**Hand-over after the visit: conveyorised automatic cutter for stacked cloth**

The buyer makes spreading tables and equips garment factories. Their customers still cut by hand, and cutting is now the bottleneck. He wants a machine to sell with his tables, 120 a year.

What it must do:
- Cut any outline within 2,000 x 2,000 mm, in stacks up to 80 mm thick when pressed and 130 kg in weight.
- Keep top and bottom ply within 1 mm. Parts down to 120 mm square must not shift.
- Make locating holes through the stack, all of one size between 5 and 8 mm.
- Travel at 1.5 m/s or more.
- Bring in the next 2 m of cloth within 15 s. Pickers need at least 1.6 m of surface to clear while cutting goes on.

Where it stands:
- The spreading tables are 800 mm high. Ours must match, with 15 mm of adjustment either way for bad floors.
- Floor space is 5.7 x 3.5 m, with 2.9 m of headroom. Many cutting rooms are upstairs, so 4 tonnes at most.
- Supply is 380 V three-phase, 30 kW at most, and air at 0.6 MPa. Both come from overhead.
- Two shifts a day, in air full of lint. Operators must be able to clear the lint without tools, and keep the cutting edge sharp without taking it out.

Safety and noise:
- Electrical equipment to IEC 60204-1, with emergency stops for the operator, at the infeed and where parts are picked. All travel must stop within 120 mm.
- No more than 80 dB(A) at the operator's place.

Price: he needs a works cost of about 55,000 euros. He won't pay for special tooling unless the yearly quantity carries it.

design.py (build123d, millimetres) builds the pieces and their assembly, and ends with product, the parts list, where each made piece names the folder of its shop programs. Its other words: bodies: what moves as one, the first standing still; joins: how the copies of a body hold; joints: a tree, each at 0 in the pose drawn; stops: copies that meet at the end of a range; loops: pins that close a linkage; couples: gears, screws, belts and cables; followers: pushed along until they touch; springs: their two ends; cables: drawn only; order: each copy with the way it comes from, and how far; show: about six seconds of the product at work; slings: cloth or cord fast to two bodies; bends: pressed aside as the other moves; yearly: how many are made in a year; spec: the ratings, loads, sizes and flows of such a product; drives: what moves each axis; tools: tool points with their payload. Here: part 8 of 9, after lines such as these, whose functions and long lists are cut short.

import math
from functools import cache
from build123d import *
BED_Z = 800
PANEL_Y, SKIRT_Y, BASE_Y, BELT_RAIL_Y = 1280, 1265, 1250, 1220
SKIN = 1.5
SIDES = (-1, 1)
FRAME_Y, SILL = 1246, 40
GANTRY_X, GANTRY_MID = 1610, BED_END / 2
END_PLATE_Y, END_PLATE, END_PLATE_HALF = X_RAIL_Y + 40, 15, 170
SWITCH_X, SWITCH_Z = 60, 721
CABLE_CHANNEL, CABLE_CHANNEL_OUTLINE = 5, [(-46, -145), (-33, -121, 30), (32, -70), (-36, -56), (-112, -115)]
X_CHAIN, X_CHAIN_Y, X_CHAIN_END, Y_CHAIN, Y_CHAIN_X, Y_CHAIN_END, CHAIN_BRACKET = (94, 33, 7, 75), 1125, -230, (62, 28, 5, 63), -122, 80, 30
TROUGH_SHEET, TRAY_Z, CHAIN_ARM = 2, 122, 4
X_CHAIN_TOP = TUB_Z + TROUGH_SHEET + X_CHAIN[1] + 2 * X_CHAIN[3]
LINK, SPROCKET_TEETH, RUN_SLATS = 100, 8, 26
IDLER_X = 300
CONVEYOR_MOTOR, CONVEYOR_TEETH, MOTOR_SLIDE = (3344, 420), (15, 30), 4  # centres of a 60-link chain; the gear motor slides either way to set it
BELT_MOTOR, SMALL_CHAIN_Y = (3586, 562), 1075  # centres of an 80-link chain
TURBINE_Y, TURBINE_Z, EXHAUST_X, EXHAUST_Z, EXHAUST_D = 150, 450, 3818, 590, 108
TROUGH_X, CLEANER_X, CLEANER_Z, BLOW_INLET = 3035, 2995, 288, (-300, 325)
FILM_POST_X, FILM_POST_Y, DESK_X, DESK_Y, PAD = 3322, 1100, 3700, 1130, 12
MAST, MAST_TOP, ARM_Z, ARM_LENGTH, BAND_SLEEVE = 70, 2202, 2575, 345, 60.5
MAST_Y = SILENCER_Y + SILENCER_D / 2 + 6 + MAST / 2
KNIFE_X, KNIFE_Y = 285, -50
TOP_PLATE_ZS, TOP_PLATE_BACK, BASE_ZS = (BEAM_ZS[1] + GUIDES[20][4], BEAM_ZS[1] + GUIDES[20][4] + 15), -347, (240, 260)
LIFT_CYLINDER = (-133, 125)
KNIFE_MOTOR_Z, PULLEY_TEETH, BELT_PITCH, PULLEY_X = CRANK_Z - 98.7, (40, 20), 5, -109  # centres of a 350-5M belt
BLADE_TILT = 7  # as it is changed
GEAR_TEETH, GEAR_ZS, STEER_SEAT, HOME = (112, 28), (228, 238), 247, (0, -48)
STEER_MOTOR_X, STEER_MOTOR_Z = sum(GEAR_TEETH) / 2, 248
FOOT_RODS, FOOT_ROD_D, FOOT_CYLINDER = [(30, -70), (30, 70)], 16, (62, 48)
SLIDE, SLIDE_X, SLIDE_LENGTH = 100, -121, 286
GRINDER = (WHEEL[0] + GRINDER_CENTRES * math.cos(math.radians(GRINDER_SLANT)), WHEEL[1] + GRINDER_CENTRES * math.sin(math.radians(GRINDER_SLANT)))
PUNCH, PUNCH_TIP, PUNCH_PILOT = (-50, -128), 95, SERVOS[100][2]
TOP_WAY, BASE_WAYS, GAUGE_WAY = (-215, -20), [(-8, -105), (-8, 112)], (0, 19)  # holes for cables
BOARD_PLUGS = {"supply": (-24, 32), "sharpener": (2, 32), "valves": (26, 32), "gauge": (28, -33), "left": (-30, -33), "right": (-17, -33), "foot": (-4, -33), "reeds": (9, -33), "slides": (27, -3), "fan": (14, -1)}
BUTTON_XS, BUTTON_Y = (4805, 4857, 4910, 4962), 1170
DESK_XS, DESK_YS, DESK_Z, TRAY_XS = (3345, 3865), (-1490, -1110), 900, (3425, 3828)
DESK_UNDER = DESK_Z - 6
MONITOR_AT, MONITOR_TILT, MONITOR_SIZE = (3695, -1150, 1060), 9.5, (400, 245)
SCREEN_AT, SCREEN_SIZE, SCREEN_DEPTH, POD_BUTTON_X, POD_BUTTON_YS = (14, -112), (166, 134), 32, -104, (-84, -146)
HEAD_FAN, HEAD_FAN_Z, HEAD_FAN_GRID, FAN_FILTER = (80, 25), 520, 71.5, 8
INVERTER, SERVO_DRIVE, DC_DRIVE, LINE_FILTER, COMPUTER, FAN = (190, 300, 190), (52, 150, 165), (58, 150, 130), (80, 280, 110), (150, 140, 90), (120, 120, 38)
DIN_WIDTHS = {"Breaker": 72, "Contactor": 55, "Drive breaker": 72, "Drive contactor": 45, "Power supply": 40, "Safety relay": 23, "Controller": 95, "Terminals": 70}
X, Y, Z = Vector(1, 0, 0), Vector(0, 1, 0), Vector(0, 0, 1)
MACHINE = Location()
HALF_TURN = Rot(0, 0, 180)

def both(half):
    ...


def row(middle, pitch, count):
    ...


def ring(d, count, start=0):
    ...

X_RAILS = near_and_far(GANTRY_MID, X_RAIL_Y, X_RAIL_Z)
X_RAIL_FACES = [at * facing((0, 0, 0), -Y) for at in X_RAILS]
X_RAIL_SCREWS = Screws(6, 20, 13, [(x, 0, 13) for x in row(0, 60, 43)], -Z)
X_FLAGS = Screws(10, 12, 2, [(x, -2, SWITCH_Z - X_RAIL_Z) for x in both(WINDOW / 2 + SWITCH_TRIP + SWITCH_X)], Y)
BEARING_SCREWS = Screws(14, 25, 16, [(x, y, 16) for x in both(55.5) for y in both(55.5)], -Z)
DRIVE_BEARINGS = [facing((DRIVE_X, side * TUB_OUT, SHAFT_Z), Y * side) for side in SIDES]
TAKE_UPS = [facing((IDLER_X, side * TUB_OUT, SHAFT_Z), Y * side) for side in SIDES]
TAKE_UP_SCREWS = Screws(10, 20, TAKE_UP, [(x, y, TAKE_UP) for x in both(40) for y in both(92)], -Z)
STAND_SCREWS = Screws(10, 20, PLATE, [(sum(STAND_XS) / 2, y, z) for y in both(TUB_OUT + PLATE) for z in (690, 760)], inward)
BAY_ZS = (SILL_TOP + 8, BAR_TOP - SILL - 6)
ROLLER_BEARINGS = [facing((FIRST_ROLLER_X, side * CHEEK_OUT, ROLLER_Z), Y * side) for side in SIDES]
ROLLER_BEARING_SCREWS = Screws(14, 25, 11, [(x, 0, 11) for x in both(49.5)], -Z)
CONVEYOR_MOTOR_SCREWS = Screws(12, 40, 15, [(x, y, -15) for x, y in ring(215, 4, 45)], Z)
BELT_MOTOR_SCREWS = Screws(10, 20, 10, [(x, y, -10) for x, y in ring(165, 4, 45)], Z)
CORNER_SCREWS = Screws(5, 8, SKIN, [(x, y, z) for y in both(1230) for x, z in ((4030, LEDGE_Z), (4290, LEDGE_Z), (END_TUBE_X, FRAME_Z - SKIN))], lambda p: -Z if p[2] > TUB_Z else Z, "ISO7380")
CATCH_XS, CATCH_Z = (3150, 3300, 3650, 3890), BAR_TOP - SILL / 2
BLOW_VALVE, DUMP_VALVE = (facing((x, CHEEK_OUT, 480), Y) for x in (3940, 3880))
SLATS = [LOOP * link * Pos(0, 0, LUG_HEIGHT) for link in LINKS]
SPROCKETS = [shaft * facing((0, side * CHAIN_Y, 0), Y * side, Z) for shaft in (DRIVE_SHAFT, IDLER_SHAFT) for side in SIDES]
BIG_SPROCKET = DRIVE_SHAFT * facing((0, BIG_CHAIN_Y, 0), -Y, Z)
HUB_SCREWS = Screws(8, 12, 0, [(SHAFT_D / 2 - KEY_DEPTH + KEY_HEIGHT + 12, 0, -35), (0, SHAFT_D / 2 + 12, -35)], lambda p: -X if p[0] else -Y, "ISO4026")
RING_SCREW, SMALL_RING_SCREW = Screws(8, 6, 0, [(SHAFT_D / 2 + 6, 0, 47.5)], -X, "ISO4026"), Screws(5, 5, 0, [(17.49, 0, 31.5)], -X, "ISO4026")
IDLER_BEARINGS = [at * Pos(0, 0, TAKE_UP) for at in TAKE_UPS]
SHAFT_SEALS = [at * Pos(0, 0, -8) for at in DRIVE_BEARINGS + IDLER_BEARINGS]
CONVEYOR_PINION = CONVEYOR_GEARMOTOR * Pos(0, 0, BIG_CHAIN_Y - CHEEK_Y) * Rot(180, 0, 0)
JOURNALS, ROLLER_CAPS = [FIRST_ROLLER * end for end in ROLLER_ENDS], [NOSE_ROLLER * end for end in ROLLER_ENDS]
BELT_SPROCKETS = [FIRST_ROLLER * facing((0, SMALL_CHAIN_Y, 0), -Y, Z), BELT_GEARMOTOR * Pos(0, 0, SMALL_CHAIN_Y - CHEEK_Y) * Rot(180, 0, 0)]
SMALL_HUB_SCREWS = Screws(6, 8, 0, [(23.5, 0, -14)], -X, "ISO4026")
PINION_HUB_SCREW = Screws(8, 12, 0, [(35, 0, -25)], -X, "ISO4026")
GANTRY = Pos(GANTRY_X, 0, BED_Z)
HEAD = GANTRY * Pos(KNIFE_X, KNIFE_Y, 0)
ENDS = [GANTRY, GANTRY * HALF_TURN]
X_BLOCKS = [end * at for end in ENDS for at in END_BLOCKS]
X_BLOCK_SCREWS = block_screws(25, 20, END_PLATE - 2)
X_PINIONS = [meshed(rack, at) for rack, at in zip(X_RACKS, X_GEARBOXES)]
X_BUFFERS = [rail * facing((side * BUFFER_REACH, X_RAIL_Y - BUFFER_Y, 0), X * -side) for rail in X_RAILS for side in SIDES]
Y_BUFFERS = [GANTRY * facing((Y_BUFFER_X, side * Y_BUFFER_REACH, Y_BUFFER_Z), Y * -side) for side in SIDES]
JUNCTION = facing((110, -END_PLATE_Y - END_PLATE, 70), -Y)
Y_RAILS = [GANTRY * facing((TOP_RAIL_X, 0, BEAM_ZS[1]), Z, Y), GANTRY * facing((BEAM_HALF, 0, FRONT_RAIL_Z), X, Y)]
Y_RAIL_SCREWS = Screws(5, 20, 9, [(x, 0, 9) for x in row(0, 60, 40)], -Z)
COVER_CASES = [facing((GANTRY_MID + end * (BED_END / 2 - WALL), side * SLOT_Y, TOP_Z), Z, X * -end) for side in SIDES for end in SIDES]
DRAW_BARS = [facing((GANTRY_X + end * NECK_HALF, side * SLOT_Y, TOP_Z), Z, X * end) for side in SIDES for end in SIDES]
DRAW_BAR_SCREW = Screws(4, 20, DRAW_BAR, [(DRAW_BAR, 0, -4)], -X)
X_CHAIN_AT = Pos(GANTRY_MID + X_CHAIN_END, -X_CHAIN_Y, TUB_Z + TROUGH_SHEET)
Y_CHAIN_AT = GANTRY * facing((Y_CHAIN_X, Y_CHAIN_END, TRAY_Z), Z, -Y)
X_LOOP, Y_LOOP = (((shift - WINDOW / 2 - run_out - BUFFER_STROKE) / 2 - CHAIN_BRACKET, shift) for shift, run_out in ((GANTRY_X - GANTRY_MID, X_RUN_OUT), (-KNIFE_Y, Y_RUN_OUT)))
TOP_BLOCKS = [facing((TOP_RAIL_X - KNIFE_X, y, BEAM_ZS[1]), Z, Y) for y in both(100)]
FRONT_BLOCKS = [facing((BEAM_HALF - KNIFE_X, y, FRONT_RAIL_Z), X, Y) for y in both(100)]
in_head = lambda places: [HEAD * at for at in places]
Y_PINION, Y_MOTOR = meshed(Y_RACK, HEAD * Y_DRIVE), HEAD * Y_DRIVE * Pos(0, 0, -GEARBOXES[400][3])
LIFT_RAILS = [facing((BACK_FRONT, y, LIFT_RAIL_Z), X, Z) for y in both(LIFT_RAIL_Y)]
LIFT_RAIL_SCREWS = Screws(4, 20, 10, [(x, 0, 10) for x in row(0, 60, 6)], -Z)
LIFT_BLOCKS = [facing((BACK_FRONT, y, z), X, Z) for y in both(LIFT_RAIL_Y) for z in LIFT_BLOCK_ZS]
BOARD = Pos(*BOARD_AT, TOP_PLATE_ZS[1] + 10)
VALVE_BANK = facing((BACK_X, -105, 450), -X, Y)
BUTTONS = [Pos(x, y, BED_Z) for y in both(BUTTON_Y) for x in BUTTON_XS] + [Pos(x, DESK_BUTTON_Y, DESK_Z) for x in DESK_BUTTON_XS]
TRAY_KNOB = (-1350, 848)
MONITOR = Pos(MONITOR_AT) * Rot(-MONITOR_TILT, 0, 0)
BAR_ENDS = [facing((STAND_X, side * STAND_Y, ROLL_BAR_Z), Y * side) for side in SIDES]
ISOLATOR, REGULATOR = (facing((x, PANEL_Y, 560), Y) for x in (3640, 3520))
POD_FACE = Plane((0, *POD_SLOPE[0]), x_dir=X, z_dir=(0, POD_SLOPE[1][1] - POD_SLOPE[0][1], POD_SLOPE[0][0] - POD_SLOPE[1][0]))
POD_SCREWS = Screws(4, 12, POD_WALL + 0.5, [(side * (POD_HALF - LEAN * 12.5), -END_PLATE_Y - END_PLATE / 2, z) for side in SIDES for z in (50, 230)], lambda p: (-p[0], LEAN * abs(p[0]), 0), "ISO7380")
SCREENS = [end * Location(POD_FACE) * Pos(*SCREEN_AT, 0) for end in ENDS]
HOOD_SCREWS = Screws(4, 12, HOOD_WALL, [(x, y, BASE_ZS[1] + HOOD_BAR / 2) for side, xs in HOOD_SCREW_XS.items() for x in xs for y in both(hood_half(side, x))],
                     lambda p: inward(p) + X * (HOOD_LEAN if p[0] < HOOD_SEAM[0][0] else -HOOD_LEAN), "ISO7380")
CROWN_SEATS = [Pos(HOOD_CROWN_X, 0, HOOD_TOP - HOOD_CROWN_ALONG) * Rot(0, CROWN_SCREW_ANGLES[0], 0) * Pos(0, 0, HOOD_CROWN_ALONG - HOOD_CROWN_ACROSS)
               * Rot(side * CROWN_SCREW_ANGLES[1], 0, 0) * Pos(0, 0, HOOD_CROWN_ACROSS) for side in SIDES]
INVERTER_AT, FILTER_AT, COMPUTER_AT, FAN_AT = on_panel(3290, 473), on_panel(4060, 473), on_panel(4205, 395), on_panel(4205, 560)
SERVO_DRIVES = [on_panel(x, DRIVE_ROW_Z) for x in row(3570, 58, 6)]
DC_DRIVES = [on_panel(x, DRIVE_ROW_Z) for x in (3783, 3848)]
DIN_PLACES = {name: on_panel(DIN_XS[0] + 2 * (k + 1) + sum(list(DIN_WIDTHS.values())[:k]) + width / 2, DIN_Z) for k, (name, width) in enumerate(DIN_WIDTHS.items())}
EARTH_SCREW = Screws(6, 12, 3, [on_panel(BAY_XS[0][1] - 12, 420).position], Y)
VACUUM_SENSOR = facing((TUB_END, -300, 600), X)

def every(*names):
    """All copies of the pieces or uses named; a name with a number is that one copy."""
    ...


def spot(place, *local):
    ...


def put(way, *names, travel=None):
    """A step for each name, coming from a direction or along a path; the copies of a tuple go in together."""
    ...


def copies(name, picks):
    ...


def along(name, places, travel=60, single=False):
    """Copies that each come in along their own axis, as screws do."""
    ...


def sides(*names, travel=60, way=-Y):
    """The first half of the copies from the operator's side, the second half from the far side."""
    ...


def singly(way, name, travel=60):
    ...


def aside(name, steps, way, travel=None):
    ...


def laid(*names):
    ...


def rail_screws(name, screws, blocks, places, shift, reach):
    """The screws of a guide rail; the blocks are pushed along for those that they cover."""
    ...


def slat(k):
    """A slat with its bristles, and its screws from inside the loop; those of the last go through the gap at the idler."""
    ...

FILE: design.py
def by_side(name, legs):
    """The near copies and then the far ones, along a path that is a function of the way outward."""
    count = len(every(name)) // 2
    return [step for half, side in enumerate(SIDES) for step in put(legs(Y * side), copies(name, range(half * count, (half + 1) * count)))]


def buttons(picks, nut_way=-Z):
    return put(Z, copies("Flush button", picks)) + put(nut_way, copies("Button nut", picks), travel=26)


def end_drive(k):
    out, n = Y * SIDES[k], f"-{k + 1}"
    some = lambda name: copies(name, range(k * len(every(name)) // 2, (k + 1) * len(every(name)) // 2))
    gearbox = (put(Z, ("X gearbox" + n, "X gearbox output" + n, "X gearbox input" + n), "X pinion" + n) + put(X_PINIONS[k].x_axis.direction, "X pinion screw" + n)
               + put(-Z, ("X servo" + n, "X servo rotor" + n), some("X servo screw")))
    return aside("end drive" + n, put(Z, "End plate" + n) + put(-out, "Bracket shim" + n, "Drive bracket" + n, some("X switch"), some("X switch screw")) + put(out, some("Bracket screw"))
                 + aside("gearbox" + n, gearbox, -Z) + put(-Z, some("X gearbox screw")), [out * 5, X * 265, out * 250])


def from_below(name, screws, aside):
    """The flange screws of a gear motor come up beside its neck."""
    return [step for copy, at in zip(every(name), screws.places) for step in put([-Y * (screws.length + 1), X * math.copysign(aside, at.position.X), -Z * 550], copy)]


def hooked(name, picks, out, lift):
    return [step for k in picks for step in put([Z * lift, out * 100], f"{name}-{k + 1}")]


SLAT_ORDER = [*range(RUN_SLATS + 2, len(SLATS) - 2), *range(RUN_SLATS + 1, -1, -1), len(SLATS) - 1, len(SLATS) - 2]
FRAME_STEPS = (
    put(Z, "Cross tube", "End tube", "Sill") + put(-Z, "Foot pad") + put(Z, "Chain trough", "Side plate") + singly(Z, "Tub floor", 600)
    + put(Z, "Infeed wall", "Discharge wall", "Cleaner trough", "Blow pipe", copies("Chain track", (0, 1)), "Bearer", copies("Chain track", (2, 3)), "Wall bar", "Runner", "Upright", "Near top bar", "Far top bar", travel=600)
    + put(Z, "Near cheek", "Far cheek", "Turbine bed", "Filter case", "Filter roof", "Filter flange", "Suction pipe", "Filter spigot", "Deck bearer", "Deck", "Girder", "End cap", travel=600) + sides("Rack seat", "Jack lug", travel=250)
    + put(Z, "Rail seat", "Stop block", "Panel post", travel=100) + put(X, "End bar") + put(-X, "Bulkhead") + put(Z, "Rail bracket", "Nose bracket", "Post pad", "Desk pad", travel=150) + put(Y, "Mast shelf", travel=250)
    + put(-X, copies("Frame stop", (0, 1))) + put(X, "Panel nut-1", "Panel nut-2", travel=45) + aside("feet", put(Z, "Levelling foot", "Foot nut"), -Z, 80))
CONVEYOR_STEPS = (
    put(Z, "Wear strip", "Strip screw", "Conveyor sprocket", travel=400) + put(Y, "Drive shaft", "Idler shaft", travel=2500)
    + [{**put(Z, "Shaft key", travel=250)[0], "aside": {copy: list(Y * (-70 * SIDES[k % 2])) for k, copy in enumerate(every("Conveyor sprocket"))}}]
    + along("Shaft seal", SHAFT_SEALS[:2], 250) + along("Take-up plate", TAKE_UPS, 250) + put(-Y, "Shaft seal-3", travel=250) + put(Y, "Shaft seal-4", travel=250)
    + along("Take-up screw", TAKE_UP_SCREWS.on(TAKE_UPS)) + by_side("Jack screw", lambda out: [X * 45, out * 200])
    + [step for k in (1, 2) for name in ("Drive bearing", "Idler bearing") for step in put(Y * SIDES[k - 1], (f"{name}-{k}", f"{name} ring-{k}"), travel=250)]
    + along("Shaft bearing screw", BEARING_SCREWS.on(DRIVE_BEARINGS + IDLER_BEARINGS))
    + put([-Z * 70, X * 4200], "X rack") + by_side("X rack screw", lambda out: [-Z * 30, out * 200]) + put([Z * 20, Y * 200], "Drive key") + put(Y, "Big sprocket", travel=200)
    + along("Drive hub screw", HUB_SCREWS.on(SPROCKETS[:2] + [BIG_SPROCKET]), 30, True) + along("Idler hub screw", HUB_SCREWS.on(SPROCKETS[2:]), 30, True)
    + along("Shaft ring screw", RING_SCREW.on(DRIVE_BEARINGS + IDLER_BEARINGS), 20, True)
    + put([-Y * 180, -Z * 450], ("Conveyor gearmotor", "Conveyor motor shaft")) + from_below("Conveyor motor screw", CONVEYOR_MOTOR_SCREWS, 45) + put(Y, "Conveyor motor nut") + put(Y, "Conveyor pinion", travel=200)
    + along("Conveyor pinion screw", PINION_HUB_SCREW.on(CONVEYOR_PINION), 30) + laid("Drive chain", "Conveyor chain")
    + [step for k in SLAT_ORDER for step in slat(k)] + put(Z, "Edge seal", "Entry plate", "Comb", "Plate screw")
    + [step for k, side in enumerate(SIDES, 1) for step in aside(f"hatch {k}", put(Y * side, f"Hatch gasket-{k}", f"Hatch-{k}"), [Y * (20 * side), -X * 100, Y * (250 * side)])] + sides("Hatch screw", travel=20))
BASE_STEPS = (
    put([-Y * 100, -Z * 550], ("Belt gearmotor", "Belt motor shaft")) + from_below("Belt motor screw", BELT_MOTOR_SCREWS, 45)
    + put(X, "Vacuum sensor")
    + aside("suction hose", put(X, "Suction hose", "Suction hose clip", travel=320), X, 1100) + put([Z * 15, X * 450], "Turbine mount") + put([X * 45, Z * 6, X * 800], ("Turbine", "Impeller")) + put(Z, "Turbine screw", travel=30)
    + aside("exhaust hose", put(Y, "Exhaust hose", "Exhaust hose clip", travel=120), [Y * 45, X * 700])
    + aside("first roller", put(Z, "Roller tube-1") + along("Roller journal", JOURNALS), Z, 100)
    + [step for k in (1, 2) for step in put(Y * SIDES[k - 1], (f"Roller bearing-{k}", f"Roller bearing ring-{k}"), travel=250)]
    + along("Roller bearing screw", ROLLER_BEARING_SCREWS.on(ROLLER_BEARINGS)) + along("Roller ring screw", SMALL_RING_SCREW.on(ROLLER_BEARINGS), 15, True)
    + put(Z, "Roller key") + put(Y, "Belt sprocket", travel=250) + along("Belt sprocket screw", SMALL_HUB_SCREWS.on(BELT_SPROCKETS), 30)
    + aside("nose roller", put(Z, "Roller tube-2") + along("Roller cap", ROLLER_CAPS)
            + [step for k in (1, 2) for step in put(Y * SIDES[k - 1], (f"Nose bearing-{k}", f"Nose bearing ring-{k}"))], X, 120)
    + put(X, "Nose spacer", travel=100) + put(Y, "Nose axle", travel=2200) + put(X, "Tension screw", travel=170)
    + laid("Unloading belt"))
# What the operator takes out every shift goes in last, and by hand.
SERVICE_STEPS = (
    aside("filter", put(X, "Filter lid") + put(-X, "Lid gasket", "Filter cartridge") + put(X, "Cartridge screw"), X, 1900) + put(X, "Filter screw", "Panel catch", "Panel catch screw")
    + [step for k in (1, 2, 3) for step in aside(f"end panel {k}", put(X, f"End panel-{k}") + put(-X, f"Panel foam-{k}"), X, 100)] + put(-Z, "End panel screw", travel=15))
LIFT_STEPS = (
    put(X, "Lift plate") + put(-X, ("Knife servo", "Knife servo rotor"), "Knife servo screw") + put(X, "Motor pulley") + put(Z, "Motor pulley screw")
    + aside("crank", put(X, "Crank housing", ("Crank bearing-1", "Crank bearing ring-1"), "Bearing spacer", travel=130) + put(Z, "Spacer screw")
            + put(X, "Crank spacer", ("Crank bearing-2", "Crank bearing ring-2"), "Crank", travel=130)
            + put(-X, "Crank pulley", "Housing dowel") + put(Z, "Crank pulley screw"), X)
    + laid("Knife belt") + put(-X, "Housing screw")
    + aside("slider", put(Z, "Slider") + aside("rod", put(X, "Connecting rod", "Needle bearing", "Wrist bush"), Z) + put(X, "Wrist pin") + aside("guide", put(Z, "Slider guide", "Slider bush"), -Z, 80)
            + aside("swivel", put(Z, "Swivel housing") + put(-Z, ("Swivel bearing-1", "Swivel bearing ring-1"), "Blade holder")
                    + put(Z, "Swivel spacer", ("Swivel bearing-2", "Swivel bearing ring-2"), "Stem washer", "Stem screw"), -Z)
            + put(Y, "Swivel pin"), X)
    + put(X, "Slider dowel", "Guide screw", "Crank pin"))
SHARPENER_STEPS = (
    put(Z, "Sharpener arm", ("Sharpener motor", "Sharpener rotor")) + put(-Z, "Sharpener motor screw", "Sharpener pulley") + put(-X, "Sharpener pulley screw", travel=15)
    + put(-Z, "Wheel collar") + aside("contact wheel", put(Z, "Contact wheel", ("Wheel bearing-2", "Wheel bearing ring-2")) + put(-Z, "Wheel spacer", ("Wheel bearing-1", "Wheel bearing ring-1"), "Wheel tyre", travel=70), -Z)
    + put(-Z, "Wheel screw", travel=90) + put(Z, "Wheel nut") + laid("Abrasive belt")
    + aside("pivot", put(Z, "Sharpener bracket", "Pivot bush") + put(Y, "Sharpener spring"), Z) + put(Z, "Pivot screw") + put(-Z, "Pivot nut") + put(Y, "Infeed screw"))
# The carrier is pressed through the yoke into the bare bearing, whose inner ring stands on the anvil; only then do they go into the bowl.
FOOT_STEPS = (
    put(Z, "Foot bowl")
    + aside("foot bearing", put(Z, ("Foot bearing", "Foot bearing ring"), "Foot yoke")
            + aside("lower guide", put(Z, "Guide carrier", "Side roller", "Back roller") + put(X, "Side roller pin") + put(Y, "Back roller pin") + put(Z, "Steering rod"), Z), Z)
    + put(Z, "Bowl screw")
    + put(Z, "Foot rod") + put(-Z, copies("Foot rod screw", (0, 1))) + put(Z, "Foot spring", travel=280))
PUNCH_STEPS = (
    put(Z, "Punch arm", ("Punch servo", "Punch rotor")) + put(-Z, "Punch coupling") + put(X, "Coupling screw-1", travel=15)
    + aside("punch spindle", put(Z, "Punch housing") + put(-Z, ("Punch bearing", "Punch bearing ring"), "Punch cap", "Punch cap screw", "Punch spindle"), -Z)
    + put(Z, "Punch servo screw") + put(X, "Coupling screw-2", travel=25))

HEAD_STEPS = (
    put(X, "Back plate") + put(-X, "Top plate") + put(X, "Top plate screw", "Base plate") + put(-X, "Base dowel", "Base screw") + put(-Z, "Head switch", "Head switch screw") + put(Z, "Foot bush", "Foot bush screw", travel=80)
    + put(Z, ("Steering bearing", "Steering bearing ring"), "Retainer", "Retainer screw", "Home switch")
    + aside("sleeve", put(Z, "Blade guide", "Guide dowel", "Steering sleeve") + put(-Z, "Guide post screw", "Eye bush") + put(-X, "Guide roller") + put(Y, "Strain gauge"), -Z)
    + put(Z, "Clamp ring", "Clamp screw", ("Slip ring", "Slip ring rotor"), "Slip ring screw", ("Steering servo", "Steering rotor"), "Steering servo screw")
    + put(-Z, "Steering pinion") + put(X, "Steering pinion screw")
    + [step for k in (0, 1) for step in put(X, (f"Lift rail-{k + 1}", *copies("Lift block", (2 * k, 2 * k + 1))), travel=20)]
    + rail_screws("Lift rail screw", LIFT_RAIL_SCREWS.on(LIFT_RAILS), ["Lift block"], LIFT_BLOCKS, -Z * 60, 37)
    + put(Z, ("Lift cylinder", "Lift piston")) + put(-Z, "Lift cylinder screw") + aside("lift", LIFT_STEPS, X, 450) + put(X, "Lift block screw")
    + put(Z, "Lift arm", "Lift arm screw", "Lift rod screw", "Lift buffer")
    + put(Z, ("Foot cylinder", "Foot piston"), travel=320)
    + aside("foot", FOOT_STEPS, -Z, 300) + put(-Z, "Foot rod screw-3")
    + put(Z, "Punch bush", ("Punch cylinder", "Punch table"), travel=400) + put(-Z, "Punch cylinder screw")
    + aside("punch", PUNCH_STEPS, Z, 450)
    + put(Z, "Punch arm screw") + put(-Z, "Punch") + put(X, "Spindle screw") + put(-Z, ("Sharpener cylinder", "Sharpener table"), "Sharpener cylinder screw", travel=130)
    + aside("y drive", put(-Z, ("Y gearbox", "Y gearbox output", "Y gearbox input"), "Y pinion") + put(Y_PINION.x_axis.direction, "Y pinion screw") + put(Z, ("Y servo", "Y servo rotor"), "Y servo screw"), Z)
    + put(Z, "Y gearbox screw", "Board post", "Head board", "Board screw", "Cable arm", "Cable arm screw", "Hood bar", "Hood bar screw") + put(-X, "Valve bank", "Valve screw"))
GANTRY_STEPS = (
    put(Z, "Cover case", travel=110) + [step for k, at in enumerate(COVER_CASES) for step in put([at.x_axis.direction * 20, Y * SIDES[k // 2] * 100], copies("Cover case screw", (2 * k, 2 * k + 1)))]
    + sides("Rail dowel", travel=20)
    + [step for k in (0, 1) for step in put([Y * (8 * SIDES[k]), Z * 100], (f"X rail-{k + 1}", *copies("X block", (2 * k, 2 * k + 1))))]
    + rail_screws("X rail screw", X_RAIL_SCREWS.on(X_RAIL_FACES), ["X block"], X_BLOCKS, X * 125, 50)
    + along("X flag washer", X_FLAGS.on(X_RAILS), 20) + along("X flag", X_FLAGS.on(X_RAILS), 20) + along("X buffer", X_BUFFERS, 110) + along("X buffer nut", X_BUFFERS) + end_drive(0) + end_drive(1) + along("X block screw", X_BLOCK_SCREWS.on(X_BLOCKS), 30)
    + put([-X * 5, -Z * 30, -X * 220, -Y * 250], "Chain arm") + put(-X, "Chain arm screw") + put([-Z * 1, -Y * 250], "X chain-2") + put(Z, "X chain end screw") + put([Z * 60, -Y * 250], "X chain-1") + put(-Z, "X chain screw")
    + sides("Long skirt", "Left skirt", "Right skirt", travel=100) + hooked("Side panel", (0, 1), -Y, 12) + hooked("Side panel", (2, 3), Y, 12)
    + by_side("Panel screw", lambda out: [Z * 25, out * 17, Z * 550]) + by_side("Door peg", lambda out: [Z * 20, out * 100]) + put(Z, copies("Band track", range(4, 8)), travel=15)
    + [step for k in (0, 1) for step in aside(f"top cover {k + 1}", put(Z, f"Top cover-{k + 1}") + put(-Z, copies("Band track", (2 * k, 2 * k + 1))), Z, 300)] + put(Z, "Top cover screw")
    + along("Draw bar", [at * Rot(0, 90, 0) for at in DRAW_BARS], 90) + along("Draw bar screw", DRAW_BAR_SCREW.on(DRAW_BARS), 90) + laid("Infeed band", "Discharge band")
    + aside("beam", put(Z, "Beam", ("Y rail-1", "Top block")) + put(X, ("Y rail-2", "Front block"))
            + rail_screws("Y rail screw", Y_RAIL_SCREWS.on(Y_RAILS), ["Top block", "Front block"], in_head(TOP_BLOCKS + FRONT_BLOCKS), Y * 115, 45)
            + put(Z, "Y rack", "Y rack screw", "Y flag") + put(-X, "Cable tray", "Tray screw"), Z, 200)
    + put(Z, "Beam shim", travel=200) + sides("Beam dowel", "Beam screw", "Junction box", "Junction screw") + along("Y buffer", Y_BUFFERS, 110) + along("Y buffer nut", Y_BUFFERS, 80)
    + aside("head", HEAD_STEPS, X, 250) + put(Z, "Top block screw") + put(X, "Front block screw", travel=30) + aside("sharpener", SHARPENER_STEPS, Y) + put(Y, "Sharpener arm screw")
    + aside("hood", put(X, "Hood") + put(X, "Head fan", travel=300) + put(-X, "Fan filter", "Head fan screw"), -X, 350)
    + put([Z * 50, -X * 150], "Y chain-1") + put(Z, "Y chain-2") + put(-Z, "Y chain screw", "Y chain end screw", travel=20)
    + [{**put([Rot(0, BLADE_TILT, 0).z_axis.direction * 210, X * 150], "Blade")[0], "turn": {"at": spot(HEAD, 0, 0, 275), "axis": list(Y), "angle": BLADE_TILT}}] + put(-Y, "Blade screw", travel=15)
    + aside("visor", put(X, "Visor") + put(-Z, "Tongue spacer", "Visor tongue", travel=30) + along("Crown screw", CROWN_SEATS), X, 350) + along("Hood screw", HOOD_SCREWS)
    + [step for k in (0, 1) for n in [f"-{k + 1}"]
       for step in aside("pod" + n, put(Z, "Pod" + n) + put(SCREENS[k].z_axis.direction, "Touch panel" + n, "Pod stop" + n, "Start button" + n)
                         + put(-SCREENS[k].z_axis.direction, copies("Pod nut", (k, k + 2)), "Panel bracket" + n, copies("Panel bracket screw", (2 * k, 2 * k + 1)), travel=45), Y * SIDES[k], 100)]
    + along("Pod screw", POD_SCREWS.on(ENDS)))
COVER_STEPS = (
    aside("near nose", put(X, "Near nose") + put(-X, copies("Nose insert", (0, 1))) + buttons((2, 3)), X, 200) + aside("far nose", put(X, "Far nose") + put(-X, copies("Nose insert", (2, 3))) + buttons((6, 7)), X, 200) + put(-X, "Nose screw", travel=40)
    + aside("near rail", put(Y, "Near belt rail") + buttons((0, 1)), -Y, 250)
    + aside("far rail", put(Y, "Far belt rail", "Frame stop-4") + put(-Y, "Panel nut-4") + buttons((4, 5)), Y, 250) + by_side("Rail cover screw", lambda out: [-Z * 70, out * 200])
    + aside("desk", put(Z, "Desk pedestal", "Desk arm") + put(X, "Arm cap") + put(Z, "Desk top", "Monitor neck")
            + aside("tray", put(Z, "Desk tray", "Tray end"), -Z)
            + put(-Y, "Grommet-2", travel=20) + put(Y, "Grommet-3", travel=20) + put(X, "Desk switch") + put([-X * 65, -Z * 100], "Panel nut-5") + put(-X, "Frame stop-3") + put([X * 65, -Z * 100], "Panel nut-3")
            + buttons(range(8, len(BUTTONS))) + put(-MONITOR.y_axis.direction, "Monitor") + put(MONITOR.y_axis.direction, "Monitor screw"), Z)
    + put([-Z * 190, -Y * 250], "Desk screw", "Desk grommet") + put(Y, "Blow valve", "Dump valve", travel=70) + put([Y * 80, -X * 80, Y * 250], "Blow valve screw") + put(Z, "Film post", "Post cap") + by_side("Film post screw", lambda out: [-Z * 45, X * 110, -Z * 135, out * 250]) + laid("Belt chain")
    + put(-Y, "Drive plate", "Mains plate", travel=300) + put(-Y, "Drive plate screw", "Mains plate screw", "Earth screw", "DIN rail", "DIN rail screw")
    + put(-Y, "Inverter", "Servo drive", "DC drive", "Line filter", "Computer", "Cabinet fan", "Unit screw", "Fan screw", *DIN_WIDTHS, travel=260)
    + aside("near corner", put(Y, "Near corner", "Slot mat-1"), -Y, 260) + aside("far corner", put(-Y, "Far corner", "Slot mat-2"), Y, 260) + along("Corner screw", CORNER_SCREWS, 15)
    + put(-Y, "Door catch", "Catch screw") + aside("left door", put(-Y, "Left door", "Door handle"), [Z * 8, -Y * 100])
    + aside("right door", put(Y, "Right door", "Door rim") + put(-Y, "Door latch"), [Z * 8, -Y * 100]) + put(Y, "Cover spacer")
    + aside("far cover", put(Y, "Far cover", "Isolator", "Air regulator") + put(-Y, copies("Panel nut", (5, 6))), [Z * 8, Y * 100]) + put(Y, copies("Far cover screw", (2, 3)))
    + aside("silencer", put(Z, "Silencer shell") + put(-Z, "Silencer disc-1") + put(Z, "Silencer core", "Silencer wool", "Silencer disc-2", "Silencer stack", "Silencer band", travel=950)
            + put(-Z, "Exhaust riser") + put(-Y, "Exhaust pipe"), Y, 900)
    + aside("mast", put(Z, "Mast foot") + put(-Y, "Mast pad", travel=170) + put(Z, "Mast", "Mast pole", "Mast arm", travel=100) + put(X, "Mast brace") + put(Z, "Mains clamp") + put(Y, "Mains clamp screw"), Y, 300)
    + put(-Z, "Mast screw") + put(Y, "Band sleeve", "Band screw", travel=90) + put([-X * 345, Y * 300], "Mains grommet", "Grommet-1")
    + put([Z * 8, Y * 100], "Far door") + put(Y, copies("Far cover screw", (0, 1)))
    + put(-X, "Post strip", "Post strip screw", "Bar holder", "Holder screw") + put(-Y, "Crossbar", travel=2300) + put(-X, "Crossbar screw")
    + sides("Film upright") + along("Stand screw", STAND_SCREWS)
    + aside("roll bar", put(Z, "Roll bar") + along("Bar plug", BAR_ENDS) + sides("Bar cap", "Bar screw"), Z, 80) + put(-X, "Low bar") + sides("Low bar screw"))
ORDER = FRAME_STEPS + BASE_STEPS + CONVEYOR_STEPS + GANTRY_STEPS + COVER_STEPS + SERVICE_STEPS


def cable(d, finish, *stations):
    """A cable through stations (body, place, corners ...), bent at each corner with a radius of up to four diameters."""
    corners = [(body, (place * Pos(Vector(p))).position) for body, place, *points in stations for p in points]
    through = []
    for k, (body, p) in enumerate(corners):
        for other, sense in ((k - 1, -1), (k + 1, 1)):
            if 0 <= other < len(corners):
                run = corners[other][1] - p
                back = min(4 * d, 0.48 * run.length) if 0 < k < len(corners) - 1 else 0
                through.append([body, list(p + run.normalized() * back), list(run.normalized() * sense)])
    return {"d": d, "finish": finish, "through": through}


def fixed(*points):
    return "frame", MACHINE, *points


def on_head(body, *points):
    return body, HEAD, *points


def terminal(place, size):
    """Two points that lead out of the terminal block of a unit in the cabinet."""
    return [(place * Pos(0, -0.3 * size[1], size[2] + z)).position for z in (0, 16)]


def din(name, side, shift=0):
    """Two points that lead out of the upper (1) or lower (-1) terminals of a unit on the rail."""
    return [(DIN_PLACES[name] * Pos(shift, side * y, 25)).position for y in (45, 68)]


def supply(k, shift):
    """Two points that lead out of the supply terminals of a drive in the row."""
    depth = (SERVO_DRIVE if k < len(SERVO_DRIVES) else DC_DRIVE)[2]
    return [((SERVO_DRIVES + DC_DRIVES)[k] * Pos(shift, -62, z)).position for z in (depth, SERVO_DRIVE[2] + 38)]


def to_cheek_way(start, x):
    """From a unit in the cabinet up to the cable way in the near cheek, and through it."""
    return start + [(x, -1204, 560), (x, -1204, BAY_ZS[1] + 28), (x, -930, BAY_ZS[1] + 28)]


def plug(name):
    """Two points of the head that lead up from a socket of its board."""
    return [(BOARD * Pos(*BOARD_PLUGS[name], z)).position for z in (1.6, 32)]


def junction(x, end=MACHINE):
    """Two points of the gantry that lead out of a pod's junction box."""
    return [(end * JUNCTION * Pos(x, 0, z)).position for z in (20, 50)]


def console(x, y, depth, end=MACHINE):
    """Two points of the gantry that lead up to the back of a unit in a pod."""
    return [(end * Location(POD_FACE) * Pos(x, y, -z)).position for z in (depth + 30, depth)]


def up_end_plate(lane, side):
    """Along the end plate's channel, through its window into the pod, and through its cable way into the tray, where the outermost lanes pass beside the chain."""
    x, way, skin, middle = 30 - lane, -86 - lane, END_PLATE_Y + END_PLATE - CABLE_CHANNEL + 5.7, END_PLATE_Y + END_PLATE / 2
    rise = ((x - 170, 1225, -260), (x - 110, skin, -190), (x - 70, skin, -115), (x, skin, -60), (x, middle, -20), (x, middle, 10), (x, 1285, 60))
    across = ((way, 1305, 140), (way, 1190, 140), ({0: -85, 60: -157}.get(lane, way - 5), 1100, TRAY_Z + Y_CHAIN[1] / 2))
    return [(-side * u, side * y, z) for u, y, z in rise] + [(u, side * y, z) for u, y, z in across]


def through_chain(place, chain, loop, y, lower, upper):
    """The stations of a cable in an energy chain: the lower run and the bend on one body, the moving end on the other."""
    (width, height, side, radius), (bend, end) = chain, loop
    corners = [(bend + x, y, height / 2 + radius + z) for x, z in ring(2 * radius / math.cos(math.pi / 8), 8, 112.5)[3::-1]]
    start, finish = (20, end) if abs(y) < width / 2 - side else (-CHAIN_BRACKET, end - CHAIN_BRACKET)
    return (lower, place, (start, y, height / 2), *corners), (upper, place, (finish - 60, y, height / 2 + 2 * radius), (finish, y, height / 2 + 2 * radius))


def gantry_loop(lane, start, upto=None):
    """From the cabinet along the near bay, through the chain of X and up the end plate into the tray on the beam."""
    y, z = -1092 - lane, X_CHAIN_TOP - X_CHAIN[1] / 2 - BED_Z
    return (fixed(*start, (3140, y, 285), (GANTRY_MID + 200, y, 285), (GANTRY_MID - 50, y, 269)), *through_chain(X_CHAIN_AT, X_CHAIN, X_LOOP, y + X_CHAIN_Y, "frame", "gantry"),
            ("gantry", GANTRY, (-140 - lane, y, z), (-140 - lane, -1225, z), *up_end_plate(lane, -1)[:upto]))


def to_head(lane, start, y):
    """On through the chain of Y, over the cable arm and in under the hood."""
    way = -91 - lane
    return (*gantry_loop(lane, start), *through_chain(Y_CHAIN_AT, Y_CHAIN, Y_LOOP, way - Y_CHAIN_X, "gantry", "carriage"), on_head("carriage", (way - KNIFE_X, y, 258), (-350, y, 255), (-285, y, 255)))


def round_back_plate(side, z):
    """From behind the back plate to its front, between its edge and the hood."""
    return [(-192, side * 70, z), (-192, side * 158, z), (-80, side * 158, z)]


def air_port(valve, side):
    return [(valve * Pos(0, side * y, 11)).position for y in (25, 70)]


def from_valve(k, port=20):
    return [(VALVE_BANK * Pos(row(0, 14, 5)[k], port, z)).position for z in (46, 70)]


ORANGE, GREY_CABLE, BLUE, BLACK, EARTH = "#e0701c rubber", "#77797c rubber", "#2f7fd0 plastic", "black rubber", "#9cb821 plastic"
PHASES = ((0, 3), (1, 4, 7), (2, 5, 6))  # the drives on each
# Supply rails:
#   380 V, 3 phases, 63 A: from the mast through the isolator, line filter and breaker; the contactor feeds only the inverter (turbine, 39 A at 175 Hz).
#     The inverter holds the tub at 20 kPa at most, and at 8 kPa while the bed conveys. All terminals in the cabinet are finger-safe.
#   220 V, 20 A a phase: from the breaker through the drive breaker and the drive contactor, on one lead of 2.5 mm2 a phase. L1: X near 5 A, knife 9 A. L2: X far 5 A,
#     steering 1 A, belt (180 V) 5 A. L3: Y 2.8 A, punch 1 A, conveyor (180 V) 10 A. The servos take three times that at the peak (27 A at most), the conveyor 15 A.
#     Each motor has one hybrid cable with its earth and encoder pairs: 1.5 mm2, and 0.5 mm2 for steering and punch. The steering's also takes the home switch to its drive.
#   24 V, 10 A, from the power supply behind the 4 A breaker: controller, computer, monitor, fan (0.8 A), blow valve, touch panels and safety relay. The junction box in each pod takes
#     its touch panel, its two buttons and the two end switches of X.
#   24 V, switched by the safety relay: the dump valve and the head board (3 A, fuse 4 A). The board feeds the hood's fan, switches the five valves and the sharpener motor,
#     reads the two end switches of Y, five reed switches and the strain gauge, and talks RS-485 to the controller.
#   Air, 0.6 MPa, from the regulator through the dump valve: the valve bank on the head, and the blow pipe in pulses through the blow valve.
#   Six stop buttons lie in series in the two channels of the safety relay (stop category 1). At once it has all eight drives brake at their peak current (the gantry stands
#     after 70 mm and 0.1 s, the head after 90 mm), cuts the head's 24 V and vents the air; the pilot check valve holds the lift. After 0.5 s it drops both contactors and the
#     servos' torque. If the mains fail, the drives' dynamic brakes short the motors. The end switches start the same braking.
# The cores between two units are drawn as one cable, and neighbouring flush buttons share a lead
CABLES = [
    # Mains and cabinet
    cable(22, BLACK, fixed(*[(EXHAUST_X + 18, y, z) for y, z in ((MAST_Y + 5, MAST_TOP), (MAST_Y + 5, 900), (MAST_Y + 14, 600), (MAST_Y + 14, 363), (1157, 365))], (EXHAUST_X - 83, 1073, 365), (3640, 1073, 400), (3640, 1100, 550), (3640, 1240, 550))),
    cable(22, BLACK, fixed((3640, 1240, 570), (3640, 1150, 590), (3700, 1120, 678), (4100, 1120, 678), (4100, 1120, 560), (4100, 700, 560), (3830, -300, 675), (3830, -1120, 675), (4060, -1150, 640),
                           (4060, -1200, 520), (4045, -1200, 389), (4045, -1133, 389))),
    cable(16, BLACK, fixed((4075, -1133, 370), (4075, -1200, 370), (3990, -1150, 290), (3438, -1120, 280), *din("Breaker", -1)[::-1])),
    cable(16, BLACK, fixed(*din("Breaker", 1, -15), *din("Contactor", 1, 15)[::-1])),
    cable(14, BLACK, fixed(*din("Breaker", 1, 20), (3515, -1085, 443), *din("Drive breaker", 1)[::-1])),
    cable(11, BLACK, fixed(*din("Drive breaker", -1, -15), *din("Drive contactor", -1)[::-1])),
    cable(6, BLACK, fixed(*din("Drive breaker", -1, 27), (3630, -1075, 300), *din("Power supply", -1, -14)[::-1])),
    cable(16, BLACK, fixed(*din("Contactor", -1), (3400, -1110, 300), (3400, -1235, 350), *terminal(INVERTER_AT, INVERTER)[::-1])),
    *[cable(9, BLACK, fixed(*din("Drive contactor", 1, shift), (3630 + shift, -1165, 443), *supply(k, -10)[::-1])) for k, shift in enumerate(row(0, 12, 3))],
    *[cable(9, BLACK, fixed(*supply(a, 10), *supply(b, -10)[::-1])) for phase in PHASES for a, b in zip(phase, phase[1:])],
    cable(5, GREY_CABLE, fixed(*din("Power supply", -1), *din("Safety relay", -1, -4)[::-1])),
    cable(5, GREY_CABLE, fixed(*din("Power supply", -1, 12), *din("Controller", -1)[::-1])),
    cable(5, GREY_CABLE, fixed(*din("Safety relay", 1, -8), *din("Contactor", 1, -16)[::-1])),
    cable(5, GREY_CABLE, fixed(*din("Safety relay", 1, -3), *din("Drive contactor", 1, 19)[::-1])),
    cable(5, GREY_CABLE, fixed(*din("Safety relay", 1, 3), (3710, -1165, 450), (3870, -1194, 455), *[at.position + Vector(0, -169, 12) for at in (SERVO_DRIVES + DC_DRIVES)[::-1]], (3425, -1178, 557))),
    cable(4, GREY_CABLE, fixed(*to_cheek_way(din("Safety relay", 1, 8) + [(3745, -1195, 460)], 3670), (4000, 700, 680), (4100, 900, 590), (4100, 1135, 590), *[(DUMP_VALVE * Pos(0, 0, z)).position for z in (110, 62)])),
    cable(8, GREY_CABLE, fixed(*din("Controller", 1, 30), *din("Terminals", 1)[::-1])),
    cable(5, GREY_CABLE, fixed(*din("Controller", 1), (3760, -1194, 455), *[at.position + Vector(0, -169, 0) for at in SERVO_DRIVES[::-1]], (3405, -1195, 545), (3385, -1195, 545))),
    cable(6, GREY_CABLE, fixed(*din("Controller", -1, 40), (3990, -1075, 290), (4205, -1075, 290), (4205, -1135, 310), *terminal(COMPUTER_AT, COMPUTER)[::-1])),
    cable(4, BLACK, fixed((4250, -1040, 465), (4250, -1040, 500))),
    # Protective earth: from the supply to its terminals, the frame, both doors and the far cover
    cable(6, EARTH, fixed((4075, -1133, 350), (4075, -1175, 350), (3960, -1120, 305), *din("Terminals", -1, 30)[::-1])),
    cable(6, EARTH, fixed(*din("Terminals", 1, 7), *[(EARTH_SCREW.places[0] * Pos(0, 0, z)).position for z in (40, 6)])),
    cable(4, EARTH, fixed(*din("Terminals", -1, 10), (3860, -1120, 300), (3800, -1230, 300), (3800, SKIN - PANEL_Y, 300))),
    cable(4, EARTH, fixed(*din("Terminals", -1, -10), (3815, -1110, 307), (3770, -1240, 307), (3380, -1240, 307), (3380, SKIN - PANEL_Y, 307))),
    cable(4, EARTH, fixed((3651, 1260, 560), (3700, 1245, 560), (3700, PANEL_Y - SKIN, 560))),
    # Stays of steel cord: a door that is let go hangs on them, 25 degrees open
    *[cable(2, "stainless steel", fixed((x + 18, -FRAME_Y - 8, CATCH_Z), (x + 18, -1262, CATCH_Z), (x + 25, -1262, 570), (x + 45, -1262, 570), (x + 45, -1262, 620), (x + 45, SKIN - PANEL_Y, 620))) for x in CATCH_XS[::2]],
    # Air from the works, down the mast to the regulator and the dump valve, and on through the blow valve to the blow pipe
    cable(8, BLUE, fixed((EXHAUST_X - 19, MAST_Y + 15, MAST_TOP), (EXHAUST_X - 19, MAST_Y + 15, 520), (EXHAUST_X - 5, MAST_Y + 15, 372), (EXHAUST_X - 5, 1195, 372), (EXHAUST_X - 80, 1195, 372),
                         (3520, 1215, 400), (3520, 1215, 553), (3520, PANEL_Y - 25, 553))),
    cable(8, BLUE, fixed((REGULATOR * Pos(0, 0, -25)).position, (3520, 1200, 560), (3520, 1150, 690), (3880, 1080, 690), *air_port(DUMP_VALVE, -1)[::-1])),
    cable(8, BLUE, fixed(*air_port(DUMP_VALVE, 1), *air_port(BLOW_VALVE, 1)[::-1])),
    cable(8, BLUE, fixed(*air_port(BLOW_VALVE, -1), (4050, 1090, 560), (4050, 1090, 330), (4050, 600, 330), (3300, 450, 275), (3250, *BLOW_INLET), (3075, *BLOW_INLET),
                         *[(CLEANER_X + x, BLOW_INLET[0], CLEANER_Z) for x in (45, 10)])),
    cable(4, GREY_CABLE, fixed(*to_cheek_way(din("Terminals", 1, -30) + [(3810, -1195, 460)], 3695), (4020, 700, 680), (4120, 900, 580), (4120, 1120, 580), *[(BLOW_VALVE * Pos(0, 0, z)).position for z in (95, 62)])),
    # Turbine, conveyors, desk and buttons
    cable(18, ORANGE, fixed((3330, -1213, 400), (3330, -1255, 400), (3345, -1245, 620), (3400, -1150, 675), (3590, -1120, 675), (3590, -600, 675), (4128, -300, 520), (4128, -150, 450), (4128, -50, 450))),
    cable(10, ORANGE, fixed(*to_cheek_way(terminal(DC_DRIVES[0], DC_DRIVE), 3770), (3480, 500, 675), (3520, 700, 520), (3520, 700, 420), (CONVEYOR_MOTOR[0] + 139, 700, 420))),
    cable(10, ORANGE, fixed(*to_cheek_way(terminal(DC_DRIVES[1], DC_DRIVE), 3795), (3740, 500, 675), (3740, 750, 640), (3740, 750, BELT_MOTOR[1]), (BELT_MOTOR[0] + 113, 750, BELT_MOTOR[1]))),
    cable(5, GREY_CABLE, fixed(*to_cheek_way(din("Terminals", 1, 23) + [(3885, -1195, 460)], 3745), (3580, -300, 675), *[(VACUUM_SENSOR * Pos(0, 0, z)).position for z in (120, 50)])),
    cable(9, BLACK, fixed(*terminal(COMPUTER_AT * Pos(30, 0, 0), COMPUTER), (4290, -1130, 660), (3990, -1100, 675), (DESK_X - 4, -DESK_Y + 30, 690), (DESK_X - 4, -DESK_Y, 760), (DESK_X - 4, -DESK_Y, 940),
                          (MONITOR_AT[0], -1080, 1000), (MONITOR * Pos(0, 65, 25)).position, (MONITOR * Pos(0, 20, 25)).position)),
    cable(5, GREY_CABLE, fixed(*din("Terminals", 1, -20), (3750, -1196, 460), (3750, -1196, 640), (DESK_X + 5, -DESK_Y, 700), (DESK_X + 5, -DESK_Y, DESK_UNDER - 25), (DESK_X, -1165, DESK_UNDER - 25),
                               (DESK_X, -1300, DESK_UNDER - 25), (TRAY_XS[0] + 80, *TRAY_KNOB), (TRAY_XS[0] + 43, *TRAY_KNOB))),
    cable(4, GREY_CABLE, fixed(*[(x, TRAY_KNOB[0] + 6, TRAY_KNOB[1]) for x in (TRAY_XS[0] + 43, TRAY_XS[1] - 38)])),
    cable(5, GREY_CABLE, fixed(*din("Terminals", 1, 13), (3890, -1150, 470), (3890, -1135, 762), (4700, -1135, 762), *[(BUTTON_XS[0], -BUTTON_Y, BED_Z - z) for z in (55, 26)])),
    cable(5, GREY_CABLE, fixed(*to_cheek_way(din("Terminals", 1, 30) + [(3895, -1195, 460)], 3720), (4000, 700, 680), (4150, 900, 600), (4150, 1135, 600), (4150, 1135, 762), (4700, 1135, 762),
                               *[(BUTTON_XS[0], BUTTON_Y, BED_Z - z) for z in (55, 26)])),
    cable(5, GREY_CABLE, fixed(*din("Terminals", -1, -20), (3700, -1080, 280), (2600, -1080, 280), (2600, -1074, X_CHAIN_TOP + 18), (30, -1074, X_CHAIN_TOP + 18), (30, -1074, 540), (110, -1160, 540), (110, -1160, 600), (45, -1160, 600))),
    cable(5, GREY_CABLE, fixed((4600, BELT_RAIL_Y - 45, 748), (4600, 1125, 757), (4200, 1125, 757), (4200, 1090, 280), (120, 1090, 280), (120, 1160, 600), (45, 1160, 600))),
    # The side links of the two energy chains, in which all cables and hoses to the gantry and the head lie
    *[cable(chain[2], "black plastic", *through_chain(place, chain, loop, y, *bodies)) for place, chain, loop, bodies in (
        (X_CHAIN_AT, X_CHAIN, X_LOOP, ("frame", "gantry")), (Y_CHAIN_AT, Y_CHAIN, Y_LOOP, ("gantry", "carriage"))) for y in both((chain[0] - chain[2]) / 2)],
    # Gantry
    cable(10, ORANGE, fixed(*terminal(SERVO_DRIVES[0], SERVO_DRIVE), (3425, -1200, 285), (3140, -1160, 285), (GANTRY_MID + 200, -1160, 285), (GANTRY_MID - 50, -1159, 269)),
          *through_chain(X_CHAIN_AT, X_CHAIN, X_LOOP, -34, "frame", "gantry"), ("gantry", GANTRY, (-170, -1159, -384), (0, -1159, -410), (110, -1175, -410), (110, -1175, -337), (50, -1175, -337))),
    cable(10, ORANGE, *gantry_loop(0, terminal(SERVO_DRIVES[1], SERVO_DRIVE) + [(3440, -1150, 285)]),
          ("gantry", GANTRY, *up_end_plate(0, 1)[::-1], (130, 1175, -337), (50, 1175, -337))),
    cable(5, GREY_CABLE, *gantry_loop(60, din("Terminals", -1, 20) + [(3700, -1152, 285)], 7), ("gantry", GANTRY, *junction(-24)[::-1])),
    cable(5, GREY_CABLE, ("gantry", GANTRY, *junction(-16), *up_end_plate(60, -1)[7:], *up_end_plate(60, 1)[:6:-1], *junction(24, HALF_TURN)[::-1])),
    *[cable(4, GREY_CABLE, ("gantry", GANTRY, *junction(x, end), *console(*at, depth, end)))
      for end in (MACHINE, HALF_TURN) for x, at, depth in ((-8, (SCREEN_AT[0] + 50, SCREEN_AT[1]), SCREEN_DEPTH), (0, (POD_BUTTON_X, POD_BUTTON_YS[0]), 45), (8, (POD_BUTTON_X, POD_BUTTON_YS[1]), 40))],
    *[cable(3, BLACK, ("gantry", end, *junction(12 + 4 * side), *[(x, -y, z) for x, y, z in ((side * 37, 1285, 35), (side * 38, 1246, 25), (side * 38, 1246, -50), (side * 30, 1228, -79), (side * (SWITCH_X - 9), 1228, -79))]))
      for end in ENDS for side in SIDES],
    # Head
    cable(10, ORANGE, *to_head(11, terminal(SERVO_DRIVES[3], SERVO_DRIVE) + [(3580, -1165, 290)], 46), on_head("carriage", (-308, 58, 330), (-300, 58, 620)),
          on_head("lift", *[(-276, 0, KNIFE_MOTOR_Z + z) for z in (100, 50)])),
    cable(10, ORANGE, *to_head(22, terminal(SERVO_DRIVES[2], SERVO_DRIVE) + [(3520, -1180, 290)], 34), on_head("carriage", (-270, 50, 290), (-290, 52, 418), (-245, 50, 418), (-245, 65, 418))),
    cable(8, GREY_CABLE, *to_head(32, din("Safety relay", -1, 6) + [(3680, -1140, 285)], -14), on_head("carriage", (-272, -40, 285), *plug("supply")[::-1])),
    cable(6, ORANGE, *to_head(40, terminal(SERVO_DRIVES[4], SERVO_DRIVE) + [(3640, -1185, 290)], 10),
          on_head("carriage", (-200, -40, 275), *round_back_plate(-1, 312), (-25, -153, 326), (10, -110, 326), (STEER_MOTOR_X, -75, 326), (STEER_MOTOR_X, -30, 326))),
    cable(6, ORANGE, *to_head(47, terminal(SERVO_DRIVES[5], SERVO_DRIVE) + [(3700, -1190, 290)], -2), on_head("carriage", (-314, -55, 300), (-314, -55, 570), (-215, PUNCH[1], 675)),
          on_head("punch slide", (-115, PUNCH[1], 700), (-115, PUNCH[1], 632), (PUNCH[0] - 30, PUNCH[1], 632))),
    cable(6, BLUE, *to_head(54, [*air_port(DUMP_VALVE, 1), (3910, 1085, 385), (4070, 1110, 385), (4070, 1110, 620), (4070, 700, 620), (3850, -300, 675), (3850, -1110, 675),
                                 (3930, -1150, 600), (3930, -1146, 285)], 22), on_head("carriage", (-215, -50, 280), (-190, -85, 340), (-190, -85, 394))),
    cable(5, GREY_CABLE, on_head("carriage", *plug("valves"), (-205, -105, 350), (-205, -105, 414))),
    cable(4, GREY_CABLE, on_head("carriage", *plug("gauge"), *round_back_plate(-1, 292)[1:], (-72, -95, 292), (-45, -45, 280), (-22.6, -22.6, 280))),
    cable(2.5, GREY_CABLE, on_head("sleeve", (20, 13, GEAR_ZS[0] - 6), (20, 24, GEAR_ZS[0] - 6), (*GAUGE_WAY, GEAR_ZS[0] - 10), (*GAUGE_WAY, BASE_ZS[1] + 12))),
    cable(3, BLACK, on_head("carriage", *[(*HOME, GEAR_ZS[1] + z) for z in (41, 75)], (STEER_MOTOR_X - 6, -52, 332), (STEER_MOTOR_X - 6, -30, 332))),
    cable(3, BLACK, on_head("carriage", *plug("fan"), (-290, -70, 330), (-322, -48, 400), (-322, -36, HEAD_FAN_Z - 60), (-322, -36, HEAD_FAN_Z - HEAD_FAN[0] / 2))),
    cable(4, BLACK, on_head("carriage", *plug("sharpener"), *round_back_plate(1, 292), (*BASE_WAYS[1], 292), (*BASE_WAYS[1], 233), (0, 140, 233)), on_head("sharpener arm", *[(GRINDER[0] + x, GRINDER[1], 230) for x in (50, 22.5)])),
    cable(3, BLACK, on_head("carriage", *plug("reeds"), *round_back_plate(1, 298)[:2], (LIFT_CYLINDER[0], 160, 298), (LIFT_CYLINDER[0], LIFT_CYLINDER[1] + 22, 298))),

    *[cable(3, BLACK, on_head("carriage", *plug(name), *[(TOP_WAY[0], TOP_WAY[1] + 3 * side, z) for z in (285, 215)], (-221, side * 51, 215))) for name, side in zip(("left", "right"), SIDES)],
    cable(3, BLACK, on_head("carriage", *plug("foot"), *round_back_plate(1, 304)[:1], *round_back_plate(1, 380)[1:], (10, 100, 380), *[(FOOT_CYLINDER[0], FOOT_CYLINDER[1] + y, 380) for y in (45, 13)])),
    cable(3, BLACK, on_head("carriage", *plug("slides"), *round_back_plate(-1, 345)[1:2], (SLIDE_X + 15, -160, 345), (SLIDE_X + 15, PUNCH[1] - 15, 345))),
    cable(3, BLACK, on_head("carriage", *plug("slides"), *round_back_plate(-1, 298)[1:], (-72, -100, 298), (*BASE_WAYS[0], 292), (*BASE_WAYS[0], 228), (-50, -70, 228), (SLIDE_X + 36, -70, 228))),
    # Each cylinder has a hose at either end, the lift a third for its middle stop; the foot has one, under its piston, and its springs press it down.
    cable(4, BLUE, on_head("carriage", *from_valve(4), (-250, -74, 620), (-200, 120, 665), (-175, 159, 645), (-133, 159, 570), (-133, 159, 492), (-133, 147, 492))),
    cable(4, BLUE, on_head("carriage", *from_valve(3), (-250, -84, 610), (-200, 125, 660), (-175, 159, 640), (-143, 159, 570), (-143, 159, 445), (-143, 147, 445))),
    cable(4, BLUE, on_head("carriage", *from_valve(3, 8), (-250, -84, 600), (-200, 120, 650), (-186, 159, 600), (-182, 159, 320), (-80, 159, 320), (-80, 125, 272), (-111, 125, 272))),
    cable(4, BLUE, on_head("carriage", *from_valve(2), (-250, -105, 600), (-200, -135, 645), (-140, -158, 630), (-121, -159, 420), (-121, -143, 420))),
    cable(4, BLUE, on_head("carriage", *from_valve(2, 8), (-250, -105, 592), (-200, -140, 638), (-150, -158, 620), (-135, -159, 325), (-135, -143, 325))),
    cable(4, BLUE, on_head("carriage", *from_valve(1), (-250, -116, 600), (-195, -104, 682), (-80, -80, 690), (45, -60, 630), (62, 92, 470), *[(FOOT_CYLINDER[0], FOOT_CYLINDER[1] + y, 272) for y in (44, 13)])),
    cable(4, BLUE, on_head("carriage", *from_valve(0), (-245, -150, 330), *round_back_plate(-1, 304)[1:], (-72, -108, 304), *[(BASE_WAYS[0][0] - 5, BASE_WAYS[0][1], z) for z in (298, 220)], (-50, -105, 220), (SLIDE_X + 36, -105, 220))),
    cable(4, BLUE, on_head("carriage", *from_valve(0, 8), (-250, -150, 330), *round_back_plate(-1, 309)[1:], (-72, -104, 309), *[(BASE_WAYS[0][0] + 5, BASE_WAYS[0][1], z) for z in (303, 205)], (-66, -60, 205), (-66, 10, 220), (SLIDE_X + 36, 10, 220))),
]


def row_under(x):
    """The row of bristles at a distance from the gantry's middle."""
    return f"Bristle row-{int(GANTRY_X + x - IDLER_X) // LINK + 1}"


CUT_XS, CUT_YS, PARK_X = (0, -85), (-700, 700), -1000
